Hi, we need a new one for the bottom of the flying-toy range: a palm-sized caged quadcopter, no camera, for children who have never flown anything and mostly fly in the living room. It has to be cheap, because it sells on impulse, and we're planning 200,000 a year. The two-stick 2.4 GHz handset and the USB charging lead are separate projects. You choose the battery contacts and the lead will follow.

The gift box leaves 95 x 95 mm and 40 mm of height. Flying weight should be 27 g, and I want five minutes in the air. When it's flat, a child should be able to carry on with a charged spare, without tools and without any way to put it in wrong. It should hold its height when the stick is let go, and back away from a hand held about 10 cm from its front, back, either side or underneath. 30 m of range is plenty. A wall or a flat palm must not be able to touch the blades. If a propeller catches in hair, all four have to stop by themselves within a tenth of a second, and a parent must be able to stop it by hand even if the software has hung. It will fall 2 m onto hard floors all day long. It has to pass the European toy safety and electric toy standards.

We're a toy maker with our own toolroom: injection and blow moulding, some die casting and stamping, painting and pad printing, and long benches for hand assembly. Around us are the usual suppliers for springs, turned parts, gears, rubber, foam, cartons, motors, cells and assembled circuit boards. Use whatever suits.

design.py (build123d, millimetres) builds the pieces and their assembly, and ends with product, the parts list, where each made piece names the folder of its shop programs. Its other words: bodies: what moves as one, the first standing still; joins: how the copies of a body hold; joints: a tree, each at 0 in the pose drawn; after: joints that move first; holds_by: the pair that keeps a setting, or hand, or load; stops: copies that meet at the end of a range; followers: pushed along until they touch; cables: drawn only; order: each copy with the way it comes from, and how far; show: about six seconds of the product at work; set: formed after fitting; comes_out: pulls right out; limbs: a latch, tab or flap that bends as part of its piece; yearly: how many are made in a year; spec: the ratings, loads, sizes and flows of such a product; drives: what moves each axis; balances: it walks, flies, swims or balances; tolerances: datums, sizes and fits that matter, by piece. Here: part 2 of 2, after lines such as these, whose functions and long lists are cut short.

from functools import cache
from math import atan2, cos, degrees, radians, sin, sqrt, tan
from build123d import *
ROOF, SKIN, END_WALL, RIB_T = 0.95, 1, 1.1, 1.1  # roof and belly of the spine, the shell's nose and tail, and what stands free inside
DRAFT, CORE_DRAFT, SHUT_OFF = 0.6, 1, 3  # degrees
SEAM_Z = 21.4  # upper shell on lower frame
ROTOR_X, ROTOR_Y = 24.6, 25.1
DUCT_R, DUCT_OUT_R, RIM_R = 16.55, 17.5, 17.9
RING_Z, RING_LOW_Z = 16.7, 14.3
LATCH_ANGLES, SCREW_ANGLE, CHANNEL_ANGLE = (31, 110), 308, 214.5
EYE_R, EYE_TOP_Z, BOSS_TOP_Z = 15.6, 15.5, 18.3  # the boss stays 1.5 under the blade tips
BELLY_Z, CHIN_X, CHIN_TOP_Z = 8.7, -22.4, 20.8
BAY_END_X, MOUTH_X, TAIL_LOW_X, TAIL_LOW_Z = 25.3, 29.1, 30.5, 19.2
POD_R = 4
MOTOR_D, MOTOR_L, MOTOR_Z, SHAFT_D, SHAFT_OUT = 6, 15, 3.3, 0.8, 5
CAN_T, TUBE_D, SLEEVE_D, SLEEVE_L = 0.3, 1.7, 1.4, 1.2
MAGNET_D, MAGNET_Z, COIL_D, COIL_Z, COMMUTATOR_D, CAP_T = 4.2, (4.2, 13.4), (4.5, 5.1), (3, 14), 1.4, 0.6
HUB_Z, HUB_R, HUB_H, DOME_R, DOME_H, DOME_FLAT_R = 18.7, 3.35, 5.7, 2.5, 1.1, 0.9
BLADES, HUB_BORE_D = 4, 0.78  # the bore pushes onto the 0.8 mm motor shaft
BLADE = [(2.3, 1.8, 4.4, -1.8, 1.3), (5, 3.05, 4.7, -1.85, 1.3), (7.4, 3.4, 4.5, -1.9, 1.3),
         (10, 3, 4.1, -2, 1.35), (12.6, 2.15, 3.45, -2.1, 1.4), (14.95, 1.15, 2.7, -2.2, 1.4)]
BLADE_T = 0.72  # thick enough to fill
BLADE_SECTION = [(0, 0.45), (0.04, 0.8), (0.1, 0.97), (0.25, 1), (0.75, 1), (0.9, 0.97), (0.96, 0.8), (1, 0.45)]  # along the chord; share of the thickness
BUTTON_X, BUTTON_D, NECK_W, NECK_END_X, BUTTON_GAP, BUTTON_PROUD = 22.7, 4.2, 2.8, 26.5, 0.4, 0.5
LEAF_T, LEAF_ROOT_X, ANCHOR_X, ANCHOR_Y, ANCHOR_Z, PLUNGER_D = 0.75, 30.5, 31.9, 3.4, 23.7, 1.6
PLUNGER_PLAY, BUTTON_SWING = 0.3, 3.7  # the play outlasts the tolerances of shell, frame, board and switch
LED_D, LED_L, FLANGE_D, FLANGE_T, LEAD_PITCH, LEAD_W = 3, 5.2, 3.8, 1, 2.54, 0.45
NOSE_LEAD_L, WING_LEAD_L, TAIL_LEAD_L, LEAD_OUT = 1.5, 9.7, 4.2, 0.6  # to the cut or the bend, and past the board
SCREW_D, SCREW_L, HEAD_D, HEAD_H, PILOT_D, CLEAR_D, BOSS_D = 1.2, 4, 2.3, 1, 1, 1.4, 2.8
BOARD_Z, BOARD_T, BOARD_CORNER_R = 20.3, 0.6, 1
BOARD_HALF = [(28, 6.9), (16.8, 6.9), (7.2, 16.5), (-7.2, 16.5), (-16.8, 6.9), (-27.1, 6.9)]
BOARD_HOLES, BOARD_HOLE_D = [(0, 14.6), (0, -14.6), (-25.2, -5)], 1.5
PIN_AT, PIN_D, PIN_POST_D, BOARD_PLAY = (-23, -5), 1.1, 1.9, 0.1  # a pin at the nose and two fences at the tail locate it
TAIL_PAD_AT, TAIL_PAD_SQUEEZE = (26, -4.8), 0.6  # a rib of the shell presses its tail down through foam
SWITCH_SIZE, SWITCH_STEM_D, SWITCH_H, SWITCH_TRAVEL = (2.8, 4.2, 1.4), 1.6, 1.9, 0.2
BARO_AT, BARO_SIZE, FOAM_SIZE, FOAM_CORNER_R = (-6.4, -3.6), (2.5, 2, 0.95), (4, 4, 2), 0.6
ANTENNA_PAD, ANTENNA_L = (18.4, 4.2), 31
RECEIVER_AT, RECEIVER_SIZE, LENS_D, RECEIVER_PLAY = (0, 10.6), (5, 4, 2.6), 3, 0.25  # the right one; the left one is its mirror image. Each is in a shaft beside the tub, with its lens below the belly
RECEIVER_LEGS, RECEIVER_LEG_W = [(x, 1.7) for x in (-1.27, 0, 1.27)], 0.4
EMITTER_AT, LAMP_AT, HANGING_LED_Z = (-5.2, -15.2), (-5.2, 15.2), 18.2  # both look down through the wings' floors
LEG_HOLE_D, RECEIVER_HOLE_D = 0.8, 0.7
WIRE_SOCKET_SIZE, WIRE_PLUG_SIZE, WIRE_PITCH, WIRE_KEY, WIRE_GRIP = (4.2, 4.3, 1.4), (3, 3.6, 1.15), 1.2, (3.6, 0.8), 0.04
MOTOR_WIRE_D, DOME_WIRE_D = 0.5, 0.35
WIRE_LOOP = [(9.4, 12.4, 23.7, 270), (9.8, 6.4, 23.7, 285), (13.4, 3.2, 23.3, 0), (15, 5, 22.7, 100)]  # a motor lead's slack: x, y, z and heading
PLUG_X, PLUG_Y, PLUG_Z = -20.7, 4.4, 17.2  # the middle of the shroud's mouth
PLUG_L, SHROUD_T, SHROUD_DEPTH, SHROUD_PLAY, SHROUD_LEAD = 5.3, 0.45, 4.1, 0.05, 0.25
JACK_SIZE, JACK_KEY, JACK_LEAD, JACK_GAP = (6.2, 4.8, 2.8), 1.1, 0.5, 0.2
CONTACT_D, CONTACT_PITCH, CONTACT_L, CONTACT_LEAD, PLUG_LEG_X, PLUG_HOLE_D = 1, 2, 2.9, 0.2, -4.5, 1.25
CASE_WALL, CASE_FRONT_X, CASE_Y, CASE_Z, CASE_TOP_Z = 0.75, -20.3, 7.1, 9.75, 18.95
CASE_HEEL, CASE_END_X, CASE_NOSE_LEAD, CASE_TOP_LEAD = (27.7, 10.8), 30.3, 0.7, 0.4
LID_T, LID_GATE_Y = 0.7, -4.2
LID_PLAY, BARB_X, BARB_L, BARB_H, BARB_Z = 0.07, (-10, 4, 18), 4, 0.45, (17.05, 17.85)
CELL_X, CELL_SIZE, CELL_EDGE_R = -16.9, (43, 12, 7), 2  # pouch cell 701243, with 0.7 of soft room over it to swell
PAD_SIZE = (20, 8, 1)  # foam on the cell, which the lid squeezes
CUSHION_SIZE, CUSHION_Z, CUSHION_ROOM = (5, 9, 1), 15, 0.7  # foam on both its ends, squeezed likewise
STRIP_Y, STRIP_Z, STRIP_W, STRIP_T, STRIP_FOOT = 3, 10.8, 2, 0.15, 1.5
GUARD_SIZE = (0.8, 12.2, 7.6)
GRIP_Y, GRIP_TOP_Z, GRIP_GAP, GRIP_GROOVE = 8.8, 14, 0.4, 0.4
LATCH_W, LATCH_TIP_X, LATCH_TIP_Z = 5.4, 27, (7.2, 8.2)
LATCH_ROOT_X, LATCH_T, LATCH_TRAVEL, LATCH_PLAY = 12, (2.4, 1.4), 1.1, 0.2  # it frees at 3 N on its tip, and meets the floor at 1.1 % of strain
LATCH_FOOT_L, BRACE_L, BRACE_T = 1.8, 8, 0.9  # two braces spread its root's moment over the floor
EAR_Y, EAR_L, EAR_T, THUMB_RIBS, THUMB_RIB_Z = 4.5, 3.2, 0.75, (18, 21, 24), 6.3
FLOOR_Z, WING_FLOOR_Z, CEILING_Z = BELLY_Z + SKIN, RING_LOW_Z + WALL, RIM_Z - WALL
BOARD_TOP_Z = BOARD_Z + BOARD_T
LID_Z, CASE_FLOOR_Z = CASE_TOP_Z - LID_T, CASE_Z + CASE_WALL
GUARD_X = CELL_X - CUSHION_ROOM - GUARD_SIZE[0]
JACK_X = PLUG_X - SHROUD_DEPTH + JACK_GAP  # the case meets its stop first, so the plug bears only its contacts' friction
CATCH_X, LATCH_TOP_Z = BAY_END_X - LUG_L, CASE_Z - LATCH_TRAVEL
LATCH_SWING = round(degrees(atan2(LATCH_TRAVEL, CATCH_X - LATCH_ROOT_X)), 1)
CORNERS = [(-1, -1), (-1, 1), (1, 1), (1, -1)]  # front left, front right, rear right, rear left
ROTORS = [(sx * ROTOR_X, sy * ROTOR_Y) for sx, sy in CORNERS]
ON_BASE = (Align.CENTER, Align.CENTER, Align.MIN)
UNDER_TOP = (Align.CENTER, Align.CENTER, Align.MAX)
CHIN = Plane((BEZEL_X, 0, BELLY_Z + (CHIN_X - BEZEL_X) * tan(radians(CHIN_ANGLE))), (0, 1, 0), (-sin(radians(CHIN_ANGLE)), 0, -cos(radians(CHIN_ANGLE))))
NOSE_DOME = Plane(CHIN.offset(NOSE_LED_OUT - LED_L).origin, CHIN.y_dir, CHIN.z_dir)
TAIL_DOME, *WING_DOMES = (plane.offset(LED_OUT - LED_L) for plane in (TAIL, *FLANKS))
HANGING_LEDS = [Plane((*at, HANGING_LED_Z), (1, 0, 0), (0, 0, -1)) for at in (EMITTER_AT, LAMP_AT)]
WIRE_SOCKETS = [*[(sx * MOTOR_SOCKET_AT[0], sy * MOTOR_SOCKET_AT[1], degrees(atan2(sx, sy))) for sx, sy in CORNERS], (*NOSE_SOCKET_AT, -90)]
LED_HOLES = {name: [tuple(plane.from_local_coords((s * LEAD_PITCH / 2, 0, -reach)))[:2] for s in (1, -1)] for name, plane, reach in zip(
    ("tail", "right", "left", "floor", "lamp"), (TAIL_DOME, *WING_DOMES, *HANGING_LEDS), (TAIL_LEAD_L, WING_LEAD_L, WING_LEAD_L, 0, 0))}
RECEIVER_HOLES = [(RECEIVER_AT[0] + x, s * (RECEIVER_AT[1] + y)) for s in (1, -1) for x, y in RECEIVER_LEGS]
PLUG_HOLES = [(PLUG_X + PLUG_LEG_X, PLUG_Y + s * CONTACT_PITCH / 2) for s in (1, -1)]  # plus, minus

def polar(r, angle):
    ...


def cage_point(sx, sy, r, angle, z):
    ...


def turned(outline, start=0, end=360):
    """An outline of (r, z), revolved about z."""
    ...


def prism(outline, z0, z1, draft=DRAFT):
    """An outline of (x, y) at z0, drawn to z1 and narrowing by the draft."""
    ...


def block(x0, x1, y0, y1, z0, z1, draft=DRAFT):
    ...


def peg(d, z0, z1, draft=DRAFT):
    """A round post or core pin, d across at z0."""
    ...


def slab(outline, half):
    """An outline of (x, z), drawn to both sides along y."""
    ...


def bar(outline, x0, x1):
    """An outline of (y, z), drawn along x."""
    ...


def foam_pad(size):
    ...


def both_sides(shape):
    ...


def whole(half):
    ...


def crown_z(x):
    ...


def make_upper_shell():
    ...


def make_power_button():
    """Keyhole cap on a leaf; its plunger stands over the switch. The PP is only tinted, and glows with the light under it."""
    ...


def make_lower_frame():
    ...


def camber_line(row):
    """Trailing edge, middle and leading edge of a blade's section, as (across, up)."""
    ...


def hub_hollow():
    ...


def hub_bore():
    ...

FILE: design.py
@cache
def make_propeller_ccw():
    with BuildPart() as blade:
        for row in BLADE:
            camber = Edge.make_three_point_arc(*camber_line(row))
            with BuildSketch(Plane.YZ.offset(row[0])):
                with BuildLine():
                    faces = [Spline(*[camber @ u + Vector(0, s * share * BLADE_T / 2 / (camber % u).X) for u, share in BLADE_SECTION]) for s in (1, -1)]
                    Line(faces[0] @ 0, faces[1] @ 0)
                    Line(faces[0] @ 1, faces[1] @ 1)
                make_face()
        loft()
    with BuildPart() as part:
        with BuildSketch(Plane.XZ):
            with BuildLine():
                shoulder = RadiusArc((HUB_R - 0.05, HUB_H - 0.5), (HUB_R - 0.55, HUB_H), -0.5)
                dome = ThreePointArc((DOME_R, HUB_H), (1.8, HUB_H + 0.7), (DOME_FLAT_R, HUB_H + DOME_H))
                Line(shoulder @ 1, dome @ 0)
                Polyline(dome @ 1, (0, HUB_H + DOME_H), (0, 0), (HUB_R, 0), shoulder @ 0)
            make_face()
        revolve(axis=Axis.Z)
        with PolarLocations(0, BLADES):
            add(blade.part)
        add([hub_hollow(), hub_bore()], mode=Mode.SUBTRACT)
    return part.part


def make_propeller_cw():
    with BuildPart() as part:
        add(make_propeller_ccw().mirror(Plane.XZ))
    return part.part


# ======== Battery module

def case_body(inset):
    """The case from its floor to its top, with draft on its sides and front; with an inset, the room in it."""
    end_wall = inset + 0.05 if inset else 0
    heel_x, end_x = CASE_HEEL[0] - end_wall, CASE_END_X - end_wall
    with BuildPart() as part:
        add(block(CASE_FRONT_X + end_wall, CASE_END_X + 1, inset - CASE_Y, CASE_Y - inset, CASE_TOP_Z, CASE_Z + inset))
        add(slab([(CASE_FRONT_X - 1, CASE_Z), (heel_x, CASE_Z), (heel_x, CASE_HEEL[1]), (end_x, CASE_TOP_Z), (CASE_FRONT_X - 1, CASE_TOP_Z)], 10), mode=Mode.INTERSECT)
    return part.part


def jack_notch():
    """The corner of the case where the socket looks out."""
    return block(CASE_FRONT_X - 1, GUARD_X + 0.1, PLUG_Y - JACK_SIZE[1] / 2 - 0.1, CASE_Y + 1, PLUG_Z - JACK_SIZE[2] / 2, CASE_TOP_Z, -SHUT_OFF)


def lid_gate_room():
    """A notch in the front wall's rim, for the stub of the lid's gate."""
    return block(CASE_FRONT_X - 1, CASE_FRONT_X + 1, LID_GATE_Y - 1.2, LID_GATE_Y + 1.2, LID_Z - 0.05, CASE_TOP_Z, -SHUT_OFF)


def barb_windows(reach=GRIP_Y):
    half, (low, high) = BARB_L / 2 + 0.2, BARB_Z
    return [block(x - half, x + half, CASE_Y - CASE_WALL - 0.03, reach, low - 0.05, high + 0.05, 0) for x in BARB_X]


def case_grip():
    """A grooved cheek that stands proud of the tub's flank, for finger and thumb."""
    front, heel_x, heel_z = BAY_END_X + GRIP_GAP, *CASE_HEEL
    top_x, middle = heel_x + (CASE_END_X - heel_x) * (GRIP_TOP_Z - heel_z) / (CASE_TOP_Z - heel_z), (front + heel_x) / 2
    with BuildPart() as part:
        add(slab([(front, CASE_Z), (heel_x, CASE_Z), CASE_HEEL, (top_x, GRIP_TOP_Z), (front, GRIP_TOP_Z)], GRIP_Y))
        add(prism([(front, CASE_Y - 0.3), (CASE_END_X, CASE_Y - 0.3), (CASE_END_X, GRIP_Y), (middle + GRIP_GROOVE, GRIP_Y), (middle + GRIP_GROOVE, GRIP_Y - GRIP_GROOVE),
                   (middle - GRIP_GROOVE, GRIP_Y), (front, GRIP_Y)], CASE_Z, GRIP_TOP_Z, 0), mode=Mode.INTERSECT)
    return part.part


def latch_tongue():
    """Pressed toward the floor by its ribs, it lifts its ears over the lugs. It also keeps the module from going in upside down."""
    front, hook, (low, high), top = LATCH_ROOT_X - LATCH_FOOT_L, CATCH_X - LATCH_PLAY, (LATCH_TOP_Z - t for t in LATCH_T), CASE_Z + 0.1
    with BuildPart() as part:
        add(slab([(front, top), (front + 0.1, low + 0.8), (front + 0.9, low), (LATCH_ROOT_X, low), (hook, high), (LATCH_TIP_X, LATCH_TIP_Z[0]), (LATCH_TIP_X, LATCH_TIP_Z[1]),
                  (hook, LATCH_TOP_Z), (LATCH_ROOT_X + 0.3, LATCH_TOP_Z), (LATCH_ROOT_X, LATCH_TOP_Z + 0.3), (LATCH_ROOT_X, top)], LATCH_W))
        brace = slab([(LATCH_ROOT_X - BRACE_L, top), (LATCH_ROOT_X - BRACE_L, CASE_Z - 0.4), (front + 0.3, low + 0.8), (front + 0.3, top)], BRACE_T / 2)
        add(both_sides(brace.moved(Location((0, (LATCH_W - BRACE_T) / 2, 0)))))
        add([slab([(x - 0.45, high + 0.3), (x - 0.4, THUMB_RIB_Z), (x + 0.3, THUMB_RIB_Z), (x + 1.1, high + 0.3)], LATCH_W) for x in THUMB_RIBS])
        with BuildSketch(Plane.XY.offset(THUMB_RIB_Z)):
            with Locations((LATCH_TIP_X - LATCH_W / 2 - 0.05, 0)):
                Circle(LATCH_W / 2)
                Rectangle(LATCH_TIP_X, LATCH_W, align=(Align.MAX, Align.CENTER))
        extrude(amount=CASE_FLOOR_Z - THUMB_RIB_Z, mode=Mode.INTERSECT)
        add(slab([(hook, LATCH_TOP_Z), (hook, LATCH_TOP_Z - EAR_T), (hook - EAR_L + 1.2, LATCH_TOP_Z - EAR_T), (hook - EAR_L, LATCH_TOP_Z - 0.3), (hook - EAR_L, LATCH_TOP_Z)], EAR_Y))
    return part.part


def make_battery_tray():
    jack_y = PLUG_Y - JACK_SIZE[1] / 2
    with BuildPart() as part:
        add(case_body(0))
        nose = part.faces().sort_by(Axis.X)[0].edges().sort_by(Axis.Z)
        chamfer(nose[:-1], CASE_NOSE_LEAD)
        add(slab([(CASE_FRONT_X - 1, CASE_TOP_Z - CASE_TOP_LEAD - 1), (CASE_FRONT_X + CASE_TOP_LEAD, CASE_TOP_Z), (CASE_FRONT_X - 1, CASE_TOP_Z)], CASE_Y), mode=Mode.SUBTRACT)
        add(case_body(CASE_WALL), mode=Mode.SUBTRACT)
        # Ribs that the protection board leans on, and the lid lies on
        for y in (0.4 - CASE_Y, jack_y - 1.1, CASE_Y - 1.3):
            add(block(CASE_FRONT_X + CASE_NOSE_LEAD + 0.05, GUARD_X - 0.02, y, y + 0.9, CASE_FLOOR_Z - 0.1, LID_Z))
        add([jack_notch(), lid_gate_room(), *(copy for window in barb_windows() for copy in both_sides(window))], mode=Mode.SUBTRACT)
        add([*both_sides(case_grip()), latch_tongue()])
    return part.part


def make_battery_lid():
    """Snaps down between the tray's walls for good, on six square barbs."""
    edge, (low, high) = CASE_Y - CASE_WALL - LID_PLAY - 0.01, BARB_Z
    tip, guard_back, cell_end = CASE_Y - CASE_WALL + BARB_H, GUARD_X + GUARD_SIZE[0] + 0.05, CELL_X + CELL_SIZE[0] + CUSHION_ROOM
    barb = [(edge - CASE_WALL, LID_Z + 0.1), (edge - 0.7, low), (edge, low), (tip, high - 0.2), (tip, high), (edge, high), (edge, LID_Z + 0.1)]
    with BuildPart() as part:
        add(case_body(CASE_WALL + LID_PLAY))
        split(bisect_by=Plane.XY.offset(LID_Z))
        add(jack_notch(), mode=Mode.SUBTRACT)
        add([copy for x in BARB_X for copy in both_sides(bar(barb, x - BARB_L / 2, x + BARB_L / 2))])
        # A rib behind the protection board takes the push on the socket; a plate backs the cell's rear cushion.
        add(block(guard_back, guard_back + CASE_WALL, 0.1 - edge, edge - 0.1, LID_Z + 0.1, CASE_FLOOR_Z + CELL_SIZE[2] + 0.15, 1))
        add(block(cell_end - 0.05, cell_end + CASE_WALL + 0.05, -CUSHION_SIZE[1] / 2, CUSHION_SIZE[1] / 2, LID_Z + 0.1, CUSHION_Z - CUSHION_SIZE[0] / 2) & case_body(CASE_WALL + LID_PLAY))
    return part.part


def make_cell():
    """The origin is under the pouch's front end."""
    with BuildPart() as part:
        Box(*CELL_SIZE, align=(Align.MIN, Align.CENTER, Align.MIN))
        fillet(part.edges().filter_by(Axis.X), CELL_EDGE_R)
    return part.part


def make_cell_pad():
    return foam_pad(PAD_SIZE)


def make_cell_cushion():
    return foam_pad(CUSHION_SIZE)


def make_cell_tab():
    """Nickel strip from a pole of the cell to the protection board, folded so that it gives with the cushions."""
    span, t = CUSHION_ROOM, STRIP_T
    return slab([(0, 0), (0, STRIP_FOOT), (-t, STRIP_FOOT), (-t, t), (t - span, t), (t - span, STRIP_FOOT), (-span, STRIP_FOOT), (-span, 0)], STRIP_W / 2)


def make_protection_board():
    """Its parts face away from the cell."""
    with BuildPart() as part:
        Box(*GUARD_SIZE, align=(Align.MIN, Align.CENTER, Align.MIN))
        with Locations(*[(0, -2.4, z) for z in (2.4, 5.2)]):
            Box(1, 2.9, 1.6, align=(Align.MAX, Align.CENTER, Align.CENTER))
    return part.part


def keyed_outline(grow, top=None):
    """The section of the socket's nose, grown all round; top lifts its upper side to that z."""
    y, z, key = JACK_SIZE[1] / 2 + grow, JACK_SIZE[2] / 2 + grow, JACK_KEY + grow * (2 - 2 ** 0.5)
    high = z if top is None else top - PLUG_Z
    return [(key - y, -z), (y, -z), (y, high), (-y, high), (-y, key - z)]


def keyed_taper(*stations):
    """That section, lofted through stations of (x, grow)."""
    with BuildPart() as part:
        for x, grow in stations:
            with BuildSketch(Plane.YZ.offset(x)):
                Polygon(*keyed_outline(grow), align=None)
        loft(ruled=True)
    return part.part


def contacts(outline, x):
    """An outline of (r, length), revolved about each pole's axis from x toward the tail."""
    return [turned(outline).moved(Location((x, s * CONTACT_PITCH / 2, 0), (0, 90, 0))) for s in (1, -1)]


def make_battery_socket():
    """The origin is the middle of its nose, which finds the shroud before the pins touch. The charging lead's plug has the same key."""
    # Its sprung contacts and solder tails are left off
    r = CONTACT_D / 2
    with BuildPart() as part:
        add(keyed_taper((0, -JACK_LEAD), (1.5 * JACK_LEAD, 0), (JACK_SIZE[0], 0)))
        add(contacts([(0, 0), (r + CONTACT_LEAD, 0), (r, 0.3), (r, CONTACT_L), (0, CONTACT_L)], 0), mode=Mode.SUBTRACT)
    return part.part


def make_battery_plug():
    """Right-angle header under the board. The origin is the middle of the shroud's mouth."""
    r, top = CONTACT_D / 2, BOARD_Z - PLUG_Z
    with BuildPart() as part:
        add(bar(keyed_outline(SHROUD_PLAY + SHROUD_T, BOARD_Z), -PLUG_L, 0))
        add(keyed_taper((-SHROUD_DEPTH, SHROUD_PLAY), (-2 * SHROUD_LEAD, SHROUD_PLAY), (0, SHROUD_PLAY + SHROUD_LEAD)), mode=Mode.SUBTRACT)
        add(contacts([(0, 0), (r, 0), (r, CONTACT_L - 0.4), (r - 0.3, CONTACT_L), (0, CONTACT_L)], -SHROUD_DEPTH))
        with Locations(*[(x - PLUG_X, y - PLUG_Y) for x, y in PLUG_HOLES]):
            add(peg(CONTACT_D, top, top + BOARD_T + LEAD_OUT, 0))
    return part.part


# ======== Motor; the origin is the middle of its lower end

def tube(inner, outer, z0, z1):
    return turned([(inner / 2, z0), (outer / 2, z0), (outer / 2, z1), (inner / 2, z1)])

def make_motor_can():
    """Drawn shell with the bearing tube in its closed end."""
    with BuildPart() as part:
        Cylinder(MOTOR_D / 2, MOTOR_L, align=ON_BASE)
        fillet(part.edges().sort_by(Axis.Z)[-1], 0.5)
        chamfer(part.edges().sort_by(Axis.Z)[0], CAN_T / 2)
        Cylinder(MOTOR_D / 2 - CAN_T, MOTOR_L - CAN_T, align=ON_BASE, mode=Mode.SUBTRACT)
        add(peg(TUBE_D, MAGNET_Z[0], MOTOR_L, 0))
        add(peg(SLEEVE_D, 0, MOTOR_L, 0), mode=Mode.SUBTRACT)
    return part.part


def make_motor_magnet():
    return tube(TUBE_D, MAGNET_D, *MAGNET_Z)


def make_motor_bearing():
    return tube(SHAFT_D + 0.04, SLEEVE_D, 0, SLEEVE_L)


def make_motor_brush_cap():
    inner = MOTOR_D - 2 * CAN_T
    with BuildPart() as part:
        Cylinder(inner / 2, COIL_Z[0] - 0.5, align=ON_BASE)
        with Locations((0, 0, CAP_T)):
            Cylinder(inner / 2 - 0.6, COIL_Z[0], align=ON_BASE, mode=Mode.SUBTRACT)
        with Locations(*[(0, s * (COMMUTATOR_D / 2 + 0.08), 1.8) for s in (1, -1)]):
            Box(inner - 1.2, 0.12, 0.6)
    return part.part


def make_motor_winding():
    """Copper cup on the commutator."""
    low, high = COIL_Z
    bore, inner, outer = SHAFT_D / 2, COIL_D[0] / 2, COIL_D[1] / 2
    return turned([(bore, 1.1), (COMMUTATOR_D / 2, 1.1), (COMMUTATOR_D / 2, low), (outer, low), (outer, high), (inner, high), (inner, low + 0.8),
                   (SLEEVE_D / 2 - 0.1, low + 0.8), (SLEEVE_D / 2 - 0.1, MAGNET_Z[0] - 0.05), (bore, MAGNET_Z[0] - 0.05)])


def make_motor_shaft():
    with BuildPart() as part:
        add(peg(SHAFT_D, CAP_T + 0.03, MOTOR_L + SHAFT_OUT, 0))
        chamfer(part.edges().filter_by(GeomType.CIRCLE), 0.12)
    return part.part


# ======== Electronics and screws

def make_control_board():
    with BuildPart() as part:
        with BuildSketch() as plan:
            Polygon(*whole(BOARD_HALF), align=None)
            fillet(plan.vertices(), BOARD_CORNER_R)
            for places, size in ((BOARD_HOLES, BOARD_HOLE_D), ([PIN_AT], PIN_D + BOARD_PLAY), (sum(LED_HOLES.values(), []), LEG_HOLE_D),
                                 (RECEIVER_HOLES, RECEIVER_HOLE_D), (PLUG_HOLES, PLUG_HOLE_D)):
                with Locations(*places):
                    Circle(size / 2, mode=Mode.SUBTRACT)
        extrude(amount=BOARD_T)
    return part.part


def make_tact_switch():
    with BuildPart() as part:
        Box(*SWITCH_SIZE, align=ON_BASE)
        add(peg(SWITCH_STEM_D + 0.08, 0.5, SWITCH_H, 0), mode=Mode.SUBTRACT)
    return part.part


def make_tact_switch_stem():
    return peg(SWITCH_STEM_D, 0.5 + SWITCH_TRAVEL, SWITCH_H, 0)


def make_barometer():
    with BuildPart() as part:
        Box(*BARO_SIZE, align=ON_BASE)
        with Locations((0.7, 0.4, BARO_SIZE[2])):
            Hole(0.15, 0.3)
    return part.part


def make_barometer_foam():
    return foam_pad(FOAM_SIZE)


def led(reach, drop=0):
    """T-1 package; the back of the flange is at z = 0. Its legs run back by reach, and then bend toward -y by drop."""
    with BuildPart() as part:
        Cylinder(LED_D / 2, LED_L - LED_D / 2, align=ON_BASE)
        with Locations((0, 0, LED_L - LED_D / 2)):
            Sphere(LED_D / 2)
        Cylinder(FLANGE_D / 2, FLANGE_T, align=ON_BASE)
        with GridLocations(LEAD_PITCH, 0, 2, 1):
            Box(LEAD_W, LEAD_W, reach, align=UNDER_TOP)
            if drop:
                with Locations((0, LEAD_W / 2, -reach)):
                    Box(LEAD_W, drop + LEAD_W / 2, LEAD_W, align=(Align.CENTER, Align.MAX, Align.CENTER))
    return part.part


def make_nose_dome():
    return led(NOSE_LEAD_L)


def make_dome():
    """One formed part serves both wings: its anode is the leg at +x."""
    return led(WING_LEAD_L, SEAM_Z - BOARD_Z + LEAD_OUT)


def make_tail_dome():
    return led(TAIL_LEAD_L, SEAM_Z - BOARD_Z + LEAD_OUT)


def make_hanging_led():
    return led(BOARD_TOP_Z + LEAD_OUT - HANGING_LED_Z)


def make_infrared_receiver():
    """Its lens looks down."""
    with BuildPart() as part:
        Box(*RECEIVER_SIZE, align=ON_BASE)
        chamfer(part.edges().group_by(Axis.Z)[0], 0.3)
        Sphere(LENS_D / 2)
        with Locations(*[(x, y, RECEIVER_SIZE[2]) for x, y in RECEIVER_LEGS]):
            Box(RECEIVER_LEG_W, RECEIVER_LEG_W, BOARD_TOP_Z + LEAD_OUT - BELLY_Z - RECEIVER_SIZE[2], align=ON_BASE)
    return part.part


def make_wire_plug(squeeze=0):
    """In the frame of its socket. Two lugs near the wires' end key it; its crimps are left off"""
    end = -WIRE_SOCKET_SIZE[1] / 2 - 0.15
    with BuildPart() as part:
        with BuildSketch(Plane.XY.offset(WIRE_SOCKET_SIZE[2] - WIRE_PLUG_SIZE[2])):
            with Locations((0, end)):
                Rectangle(WIRE_PLUG_SIZE[0] - squeeze, WIRE_PLUG_SIZE[1], align=(Align.CENTER, Align.MIN))
            with Locations((0, end + 1.2)):
                Rectangle(*WIRE_KEY)
        extrude(amount=WIRE_PLUG_SIZE[2])
    return part.part


def make_wire_socket():
    plug = make_wire_plug(WIRE_GRIP)
    with BuildPart() as part:
        with Locations((0, -0.15)):
            Box(*WIRE_SOCKET_SIZE, align=ON_BASE)
        add(plug, mode=Mode.SUBTRACT)
    return part.part


def make_screw():
    r, head = SCREW_D / 2, HEAD_D / 2
    with BuildPart() as part:
        add(turned([(0, -SCREW_L), (0.1, -SCREW_L), (r, 0.8 * SCREW_D - SCREW_L), (r, 0), (head, 0), (head, 0.58), (0.75, HEAD_H), (0, HEAD_H)]))
        with Locations((0, 0, HEAD_H)):
            Box(1.3, 0.3, 0.6, align=UNDER_TOP, mode=Mode.SUBTRACT)
            Box(0.3, 1.3, 0.6, align=UNDER_TOP, mode=Mode.SUBTRACT)
    return part.part


if __name__ == "__main__":
    can, magnet, bearing, cap, winding, shaft = (make() for make in (make_motor_can, make_motor_magnet, make_motor_bearing, make_motor_brush_cap, make_motor_winding, make_motor_shaft))
    clockwise, anticlockwise, dome, screw = make_propeller_cw(), make_propeller_ccw(), make_dome(), make_screw()
    socket, wire_plug, cushion, receiver = make_wire_socket(), make_wire_plug(), make_cell_cushion(), make_infrared_receiver()
    sockets = [Location((x, y, BOARD_TOP_Z), (0, 0, turn)) for x, y, turn in WIRE_SOCKETS]
    motors = [Location((x, y, MOTOR_Z)) for x, y in ROTORS]
    assembly = Compound(children=[
        Location((0, 0, 0)) * make_lower_frame(),  # Lower frame-1
        Location((0, 0, 0)) * make_upper_shell(),  # Upper shell-1
        Location((0, 0, 0)) * make_power_button(),  # Power button-1
        *[Location((*ROTORS[k], HUB_Z)) * clockwise for k in (0, 2)],  # Propeller CW
        *[Location((*ROTORS[k], HUB_Z)) * anticlockwise for k in (1, 3)],  # Propeller CCW
        *[place * can for place in motors],  # Motor can
        *[place * magnet for place in motors],  # Motor magnet
        *[place * Location((0, 0, z)) * bearing for place in motors for z in (MAGNET_Z[0], MOTOR_L - SLEEVE_L)],  # Motor bearing
        *[place * cap for place in motors],  # Motor brush cap
        *[place * winding for place in motors],  # Motor winding
        *[place * shaft for place in motors],  # Motor shaft
        *[plane.location * dome for plane in WING_DOMES],  # Infrared dome
        NOSE_DOME.location * make_nose_dome(),  # Infrared nose dome-1
        TAIL_DOME.location * make_tail_dome(),  # Infrared tail dome-1
        HANGING_LEDS[0].location * make_hanging_led(),  # Infrared floor emitter-1
        HANGING_LEDS[1].location * make_hanging_led(),  # Status lamp-1
        *[Location((RECEIVER_AT[0], s * RECEIVER_AT[1], BELLY_Z), (0, 0, 90 - 90 * s)) * receiver for s in (1, -1)],  # Infrared receiver
        Location((0, 0, BOARD_Z)) * make_control_board(),  # Control board-1
        Location((BUTTON_X, 0, BOARD_TOP_Z)) * make_tact_switch(),  # Tact switch-1
        Location((BUTTON_X, 0, BOARD_TOP_Z)) * make_tact_switch_stem(),  # Tact switch stem-1
        Location((*BARO_AT, BOARD_TOP_Z)) * make_barometer(),  # Barometer-1
        Location((*BARO_AT, BOARD_TOP_Z + BARO_SIZE[2])) * make_barometer_foam(),  # Barometer foam-1
        Location((*TAIL_PAD_AT, BOARD_TOP_Z)) * make_barometer_foam(),  # Board pad-1
        *[place * socket for place in sockets],  # Wire socket
        *[place * wire_plug for place in sockets],  # Wire plug
        Location((PLUG_X, PLUG_Y, PLUG_Z)) * make_battery_plug(),  # Battery plug-1
        Location((0, 0, 0)) * make_battery_tray(),  # Battery tray-1
        Location((0, 0, 0)) * make_battery_lid(),  # Battery lid-1
        Location((CELL_X, 0, CASE_FLOOR_Z)) * make_cell(),  # Battery cell-1
        Location((CELL_X + CELL_SIZE[0] / 2, 0, CASE_FLOOR_Z + CELL_SIZE[2])) * make_cell_pad(),  # Cell pad-1
        *[Location((x, 0, CUSHION_Z), (0, turn, 0)) * cushion for x, turn in ((CELL_X, -90), (CELL_X + CELL_SIZE[0], 90))],  # Cell cushion
        *[Location((CELL_X, y, STRIP_Z)) * make_cell_tab() for y in (STRIP_Y, -STRIP_Y)],  # Cell tab
        Location((GUARD_X, 0, CASE_FLOOR_Z)) * make_protection_board(),  # Protection board-1
        Location((JACK_X, PLUG_Y, PLUG_Z)) * make_battery_socket(),  # Battery socket-1
        *[Location((x, y, BOARD_TOP_Z)) * screw for x, y in BOARD_HOLES],  # Screw
        *[Location(cage_point(sx, sy, EYE_R, SCREW_ANGLE, RING_LOW_Z), (180, 0, 0)) * screw for sx, sy in CORNERS],  # Screw
    ])


# ======== The product

AXES = ["front left rotor", "front right rotor", "rear right rotor", "rear left rotor"]
PROPELLERS = ["Propeller CW-1", "Propeller CCW-1", "Propeller CW-2", "Propeller CCW-2"]
SOCKETS, PLUGS = ([f"Wire {half}-{n}" for n in range(1, 6)] for half in ("socket", "plug"))
ON_TOP = ["Infrared dome-1", "Infrared dome-2", "Infrared tail dome-1"]
HANGING = ["Battery plug-1", "Infrared receiver-1", "Infrared receiver-2", "Infrared floor emitter-1", "Status lamp-1"]
TURNS = [-1, 1, -1, 1]  # seen from above, + is anticlockwise
MOTOR = "brushed coreless motor 615, 6 x 15 mm, 3.7 V 1.3 A, 50000 rpm"
SWITCH = "tact switch 4.2 x 2.8 mm, 12 V 50 mA, 3 N"
EMITTER = "infrared LED 3 mm, 940 nm, 1.3 V 20 mA"
DOME = {"material": "epoxy", "finish": "#12463c plastic"}
BLACK, BLUE = "#2e2e2e plastic", "#0a74e6 plastic"
UP, DOWN = [0, 0, 1], [0, 0, -1]


def motor_parts(n):
    return [f"Motor {part}-{n}" for part in ("can", "magnet", "brush cap", "winding", "shaft")] + [f"Motor bearing-{2 * n - 1}", f"Motor bearing-{2 * n}"]


def cable(d, colour, *way):
    """way: (point, direction) from one end to the other."""
    return {"d": d, "finish": f"{colour} plastic", "through": [["frame", [round(v, 2) for v in Vector(*at)], [round(v, 3) for v in Vector(*to).normalized()]] for at, to in way]}


def plug_end(number, side):
    """Where a wire enters that plug, and the way that it runs there."""
    x, y, turn = WIRE_SOCKETS[number]
    inward = Vector(*polar(1, turn + 90))
    return Vector(x, y, BOARD_TOP_Z + 0.8) - inward * (WIRE_SOCKET_SIZE[1] / 2 + 0.15) + Vector(*polar(side * WIRE_PITCH / 2, turn)), inward


def motor_leads(number, colours):
    """From the brush cap out of the pod's window, up its side, along the channel spoke, through the duct wall, up past the board's edge and in a slack loop to the plug."""
    sx, sy = CORNERS[number]
    out, across, up = Vector(*polar(1, CHANNEL_ANGLE)), Vector(*polar(1, CHANNEL_ANGLE + 90)), Vector(UP)
    riser, inside, bend, run_z, leads = POD_R + 0.45, DUCT_OUT_R + 0.6, 3.2 * MOTOR_WIRE_D, WING_FLOOR_Z + 0.35, []
    for side, colour in zip((1, -1), colours):
        base = Vector(ROTOR_X, ROTOR_Y, 0) + across * side * 0.26
        way = [(0.8, MOTOR_Z, out - up), (2.4, MOTOR_Z - 0.65, out), (riser, MOTOR_Z + 1.3, up), (riser, run_z - bend, up), (riser + bend, run_z, out),
               (inside - bend, run_z, out), (inside, run_z + bend, up), (inside, SEAM_Z, up)]
        way = [(base + out * r + up * z, to) for r, z, to in way]
        way += [(Vector(x, y, z) + Vector(*polar(side * 0.3, heading + 90)), Vector(*polar(1, heading))) for x, y, z, heading in WIRE_LOOP]
        way += [plug_end(2, -side)]
        leads.append(cable(MOTOR_WIRE_D, colour, *[((sx * at.X, sy * at.Y, at.Z), (sx * to.X, sy * to.Y, to.Z)) for at, to in way]))
    return leads


def nose_leads():
    """From the nose dome's legs forward under the board, and round its end to the plug."""
    leads, turn_x, under_z = [], BOARD_HALF[-1][0] - 0.4, BOARD_Z - 0.9
    for side, colour in ((1, "red"), (-1, "black")):
        tip = NOSE_DOME.from_local_coords((-side * LEAD_PITCH / 2, 0, -NOSE_LEAD_L))
        end, inward = plug_end(4, side)
        radius, reach = (end.Z - under_z) / 2, 0.6 * (under_z - tip.Z)
        leads.append(cable(DOME_WIRE_D, colour, (tip, -NOSE_DOME.z_dir), ((tip.X + 0.38 * reach, end.Y / 2, tip.Z + 0.78 * reach), UP), ((tip.X - 0.6 * reach - 0.5, end.Y, under_z), (-1, 0, 0)),
                           ((turn_x, end.Y, under_z), (-1, 0, 0)), ((turn_x - radius, end.Y, under_z + radius), UP), ((turn_x, end.Y, end.Z), inward), (end, inward)))
    return leads


def antenna():
    """A quarter wave of wire, laid forward under the spine."""
    x, y = ANTENNA_PAD
    rise = 5
    return cable(0.5, "white", ((x, y, BOARD_TOP_Z), UP), ((x - rise, y, BOARD_TOP_Z + rise), (-1, 0, 0)), ((x - ANTENNA_L + 0.57 * rise, y, BOARD_TOP_Z + rise), (-1, 0, 0)))


product = {
    "name": "Caged toy quadcopter",
    "yearly": 200000,
    "pieces": {
        "Lower frame": {"folder": "lower_frame", "material": "ABS", "finish": BLACK},
        "Upper shell": {"folder": "upper_shell", "material": "ABS", "finish": BLACK, "set": True},
        "Power button": {"folder": "power_button", "material": "PP", "finish": BLUE},
        "Propeller CW": {"folder": "propeller_cw", "material": "PP", "finish": BLUE},
        "Propeller CCW": {"folder": "propeller_ccw", "material": "PP", "finish": BLUE},
        "Battery tray": {"folder": "battery_tray", "material": "PP", "finish": BLACK},
        "Battery lid": {"folder": "battery_lid", "material": "PP", "finish": BLACK},
        "Control board": {"folder": "control_board", "material": "FR4", "finish": "green plastic"},
        "Barometer foam": {"folder": "barometer_foam", "material": "foam", "finish": "black foam"},
        "Cell pad": {"folder": "cell_pad", "material": "foam", "finish": "black foam"},
        "Cell cushion": {"folder": "cell_cushion", "material": "foam", "finish": "black foam"},
        "Board pad": {"folder": "barometer_foam", "material": "foam", "finish": "black foam"},
        "Motor can": {"bought": MOTOR, "material": "steel", "finish": "nickel", "grams": 0.6},
        "Motor magnet": {"bought": MOTOR, "material": "NdFeB", "finish": "dark grey paint", "grams": 0.7},
        "Motor bearing": {"bought": MOTOR, "material": "sintered bronze", "finish": "bronze", "grams": 0.01},
        "Motor brush cap": {"bought": MOTOR, "material": "PA6", "finish": "white plastic", "grams": 0.04},
        "Motor winding": {"bought": MOTOR, "material": "copper", "finish": "copper", "grams": 0.26},
        "Motor shaft": {"bought": MOTOR, "material": "stainless steel 420", "finish": "steel", "grams": 0.08},
        "Infrared dome": {"bought": f"{EMITTER}, long bent legs", **DOME, "grams": 0.1},
        "Infrared tail dome": {"bought": f"{EMITTER}, short bent legs", **DOME, "grams": 0.08},
        "Infrared nose dome": {"bought": f"{EMITTER}, on wires", **DOME, "grams": 0.07},
        "Infrared floor emitter": {"bought": f"{EMITTER}, straight legs", **DOME, "grams": 0.075},
        "Status lamp": {"bought": "red LED 3 mm, diffused, 1.9 V 20 mA", "material": "epoxy", "finish": "red plastic", "grams": 0.075},
        "Infrared receiver": {"bought": "infrared receiver module 38 kHz with metal screen, 3 V 0.4 mA", "material": "epoxy", "finish": "black plastic", "grams": 0.16},
        "Wire socket": {"bought": "JST BM02B-ACHSS socket, 2 poles, 2 A", "material": "PA6", "finish": "white plastic", "grams": 0.025},
        "Wire plug": {"bought": "JST ACHR-02V-S plug, 2 poles, 2 A", "material": "PA6", "finish": "white plastic", "grams": 0.02},
        "Tact switch": {"bought": SWITCH, "finish": "steel", "grams": 0.04},
        "Tact switch stem": {"bought": SWITCH, "finish": "black plastic", "grams": 0.005},
        "Barometer": {"bought": "BMP280 pressure sensor, 3 V", "finish": "steel", "grams": 0.01},
        "Battery cell": {"bought": "lithium polymer pouch cell 701243, 3.7 V 0.3 Ah, 25C", "finish": "aluminium", "grams": 6.8},
        "Cell tab": {"bought": "nickel battery tab 2 x 0.15 mm", "material": "nickel", "finish": "nickel", "grams": 0.009},
        "Protection board": {"bought": "1S battery protection module, 7 A", "finish": "green plastic", "grams": 0.2},
        "Battery socket": {"bought": "2-pole polarised battery socket, 2 mm pitch, 9 A", "material": "PA6", "finish": "white plastic", "grams": 0.13},
        "Battery plug": {"bought": "2-pole polarised battery plug, right-angle, 2 mm pitch, 9 A", "material": "PA6", "finish": "white plastic", "grams": 0.2},
        "Screw": {"bought": f"TAPPING {SCREW_D}x{SCREW_L}", "finish": "blackened steel"},
    },
    "bodies": {
        "frame": ["Lower frame-1"],
        **{axis: [PROPELLERS[k], f"Motor shaft-{k + 1}", f"Motor winding-{k + 1}"] for k, axis in enumerate(AXES)},
        "battery": ["Battery tray-1", "Battery lid-1", "Battery cell-1", "Cell pad-1", "Cell cushion-1", "Cell cushion-2", "Cell tab-1", "Cell tab-2", "Protection board-1", "Battery socket-1"],
        "switch stem": ["Tact switch stem-1"],
    },
    "joins": [
        *[[f"Motor can-{n}", "Lower frame-1", "press"] for n in range(1, 5)],
        *[[PROPELLERS[k], f"Motor shaft-{k + 1}", "press"] for k in range(4)],
        ["Infrared nose dome-1", "Lower frame-1", "glue"],
        *[[copy, "Control board-1", "solder"] for copy in (*ON_TOP, *HANGING, *SOCKETS)],
        *[[plug, socket, "press"] for plug, socket in zip(PLUGS, SOCKETS)],
        ["Board pad-1", "Control board-1", "glue"],
        ["Upper shell-1", "Lower frame-1", "snap"],  # eight square hooks tie the cages; the four screws hold the shell on
        ["Upper shell-1", "Power button-1", "stake"],
        ["Tact switch-1", "Control board-1", "solder"],
        ["Barometer-1", "Control board-1", "solder"],
        ["Barometer foam-1", "Barometer-1", "glue"],  # one dot beside the port, which stays open
        *[[f"Cell tab-{n}", other, "solder"] for n in (1, 2) for other in ("Battery cell-1", "Protection board-1")],
        ["Battery socket-1", "Protection board-1", "solder"],
        *[[foam, "Battery cell-1", "glue"] for foam in ("Cell pad-1", "Cell cushion-1", "Cell cushion-2")],  # by their self-adhesive backs
        ["Battery lid-1", "Battery tray-1", "snap"],
    ],
    "joints": [
        *[{"name": axis, "type": "hinge", "on": "frame", "moves": axis, "at": [*ROTORS[k], HUB_Z], "axis": [0, 0, TURNS[k]]} for k, axis in enumerate(AXES)],
        {"name": "battery", "type": "slide", "on": "frame", "moves": "battery", "at": [0, 0, PLUG_Z], "axis": [1, 0, 0], "range": [0, 56], "comes_out": True,
         "after": {"latch": LATCH_SWING}, "holds_by": ["Lower frame-1", "Battery tray-1"]},
        {"name": "switch", "type": "slide", "on": "frame", "moves": "switch stem", "at": [BUTTON_X, 0, BOARD_TOP_Z + SWITCH_H], "axis": DOWN, "range": [0, SWITCH_TRAVEL]},
    ],
    "limbs": [
        {"name": "latch", "of": "Battery tray-1", "box": [[LATCH_ROOT_X, -EAR_Y - 0.3, THUMB_RIB_Z - 0.5], [LATCH_TIP_X + 0.5, EAR_Y + 0.3, LATCH_TOP_Z + 0.5]],
         "at": [LATCH_ROOT_X, 0, LATCH_TOP_Z - LATCH_T[0] / 2], "axis": [0, -1, 0], "range": [0, LATCH_SWING]},
        {"name": "button", "of": "Power button-1", "box": [[BUTTON_X - BUTTON_D, -BUTTON_D, BOARD_TOP_Z], [LEAF_ROOT_X - 0.1, BUTTON_D, 33]],
         "at": [LEAF_ROOT_X - 0.1, 0, crown_z(LEAF_ROOT_X) - ROOF - LEAF_T / 2], "axis": [0, -1, 0], "range": [0, BUTTON_SWING]},
    ],
    "followers": [{"joint": "switch", "between": ["Tact switch stem-1", "button"], "toward": -1}],
    "stops": [{"joint": "battery", "at": 0, "between": ["Battery tray-1", "Lower frame-1"]},
              {"joint": "switch", "at": SWITCH_TRAVEL, "between": ["Tact switch stem-1", "Tact switch-1"]}],
    # speed is the free motor's. Its propeller holds it to about 34000 rpm (0.8 mN m, 15 g of thrust); hover takes 25500 rpm and 0.45 mN m.
    # peak is what the controller allows: it ramps the start, and cuts a stalled motor, which would give 2.9 mN m.
    "drives": [{"joint": axis, "by": [f"Motor can-{k + 1}", f"Motor winding-{k + 1}"], "rated": 0.0005, "peak": 0.0008, "speed": 300000} for k, axis in enumerate(AXES)],
    "balances": True,
    # The hub's bore is always under the shaft's size. A matched core pin holds 0.75 to 0.78, closer than this band
    "tolerances": {name: {"features": [{"at": [0, 0, HUB_H / 2], "size": [-0.075, 0]}]} for name in ("Propeller CW", "Propeller CCW")},
    # Rails
    #   VBAT  3.7 V: cell, protection board, socket, and the plug J1 on the board.
    #   VMOT  3.7 V, 3.1 to 3.9 A in flight and 5.2 A at full throttle: from VBAT through the 5 milliohm shunt R20, which U6 reads for the controller.
    #   VSW   3.7 V, 0.1 A: from VMOT through Q5, which the tact switch turns on and Q6 holds on.
    #   +3V0  3.0 V, 0.1 A: regulator U5, for controller U1, inertial sensor U2, barometer U3, radio U4, amplifier U6 and the two receivers.
    # Loads
    #   Motors 1 to 4, 0.9 ohm, 1.3 A each at full throttle and 4.1 A stalled: low-side MOSFETs Q1 to Q4 (5.7 A) with flywheel diodes and
    #   suppression capacitors C15 to C18, 30 AWG pairs with plugs to J4 to J7. No encoders.
    #   Brakes: high-side MOSFETs Q7 to Q10 short the motors. Q11 turns them on together, only while Q1 to Q4 are off; a pull-up to VMOT holds them off.
    #   All four sockets have VMOT on pole 1 and the MOSFET on pole 2. The motor sets the way that it turns: pole 1 takes the red lead of a clockwise
    #   motor, and the white lead of an anticlockwise one, which comes from the other brush.
    #   A jammed rotor adds 3 A. At 1.5 A over what the four duties should draw, or at 6 A, the controller cuts all four within 50 ms; the winding warms by 8 K.
    #   Five emitters at 17 mA and the lamp at 11 mA: one controller pin and resistor each. The nose dome has a pair with a plug to its socket (D8);
    #   the others (D9 to D13) and the receivers (J2 right, J8 left, a controller pin each) stand in the board on their own legs. D7 lights the button from below. Antenna: a wire at J3.
    #   Stop: a press of the power button resets the controller through R23 and C19, whatever its program does. The gates' pull-downs cut all four motors,
    #   and VSW drops as the button is let go. R23 limits what C19 discharges through the reset pin and the switch.
    "cables": [
        *[lead for number, turn in enumerate(TURNS) for lead in motor_leads(number, ("red", "blue") if turn < 0 else ("black", "white"))],
        *nose_leads(), antenna(),
    ],
    "order": [
        {"put": ["Lower frame-1"]},
        *[{"put": motor_parts(n), "from": UP, "travel": 20} for n in range(1, 5)],  # the crimped leads are threaded through pod and spoke first, and then clicked into their plugs
        {"put": ["Infrared nose dome-1"], "path": [list(CHIN.z_dir * -5), [0, 0, 15]]},
        {"group": "controller", "steps": [  # switch, barometer and sockets are placed and reflowed with the board's other parts
            {"put": ["Control board-1"]},
            {"put": ["Tact switch-1", "Tact switch stem-1"], "from": UP, "travel": 5},
            {"put": ["Barometer-1", *SOCKETS], "from": UP, "travel": 5},
            {"put": HANGING, "from": DOWN, "travel": 5},  # legs are soldered in a jig that sets height and aim
            {"put": ON_TOP, "from": UP, "travel": 5},
            {"put": ["Barometer foam-1", "Board pad-1"], "from": UP, "travel": 5}]},
        {"put": ["@controller"], "from": UP, "travel": 20},  # the five plugs lie outside meanwhile
        {"put": ["Screw-1", "Screw-2", "Screw-3"], "from": UP, "travel": 20},
        {"put": PLUGS, "from": UP, "travel": 6},
        {"put": PROPELLERS, "from": UP, "travel": 28},
        {"group": "top", "steps": [{"put": ["Upper shell-1"]}, {"put": ["Power button-1"], "from": DOWN, "travel": 14}]},
        {"put": ["@top"], "from": UP, "travel": 45},
        {"put": [f"Screw-{n}" for n in range(4, 8)], "from": DOWN, "travel": 20},
        {"group": "cell", "steps": [
            {"put": ["Battery cell-1"]},
            {"put": ["Cell pad-1"], "from": UP, "travel": 5},
            {"put": ["Cell cushion-1"], "from": [-1, 0, 0], "travel": 5},
            {"put": ["Cell cushion-2"], "from": [1, 0, 0], "travel": 5}]},
        {"group": "pack", "steps": [
            {"put": ["Protection board-1"]},
            {"put": ["Battery socket-1"], "from": [-1, 0, 0], "travel": 5},
            {"put": ["Cell tab-1", "Cell tab-2"], "from": [1, 0, 0], "travel": 5},
            {"put": ["@cell"], "from": [1, 0, 0], "travel": 5}]},
        {"group": "module", "steps": [
            {"put": ["Battery tray-1"]},
            {"put": ["@pack"], "from": UP, "travel": 12},
            {"put": ["Battery lid-1"], "from": UP, "travel": 20}]},
        {"put": ["@module"], "from": [1, 0, 0], "travel": 60},
    ],
    "show": [
        {"move": {"button": BUTTON_SWING}, "seconds": 0.4},
        {"move": {"button": 0}, "light": True, "seconds": 0.4},
        {"move": {axis: 360 for axis in AXES}, "seconds": 1.2},
        {"move": {axis: 2520 for axis in AXES}, "seconds": 2.6, "steady": True},
        {"move": {axis: 3600 if turn > 0 else 3060 for axis, turn in zip(AXES, TURNS)}, "seconds": 1.4, "steady": True},
    ],
    "spec": {"size": [85, 86, 33.5], "grams": 32, "volts": 3.7, "watts": 13.6, "run_hours": 0.082, "use": "toy"},
}
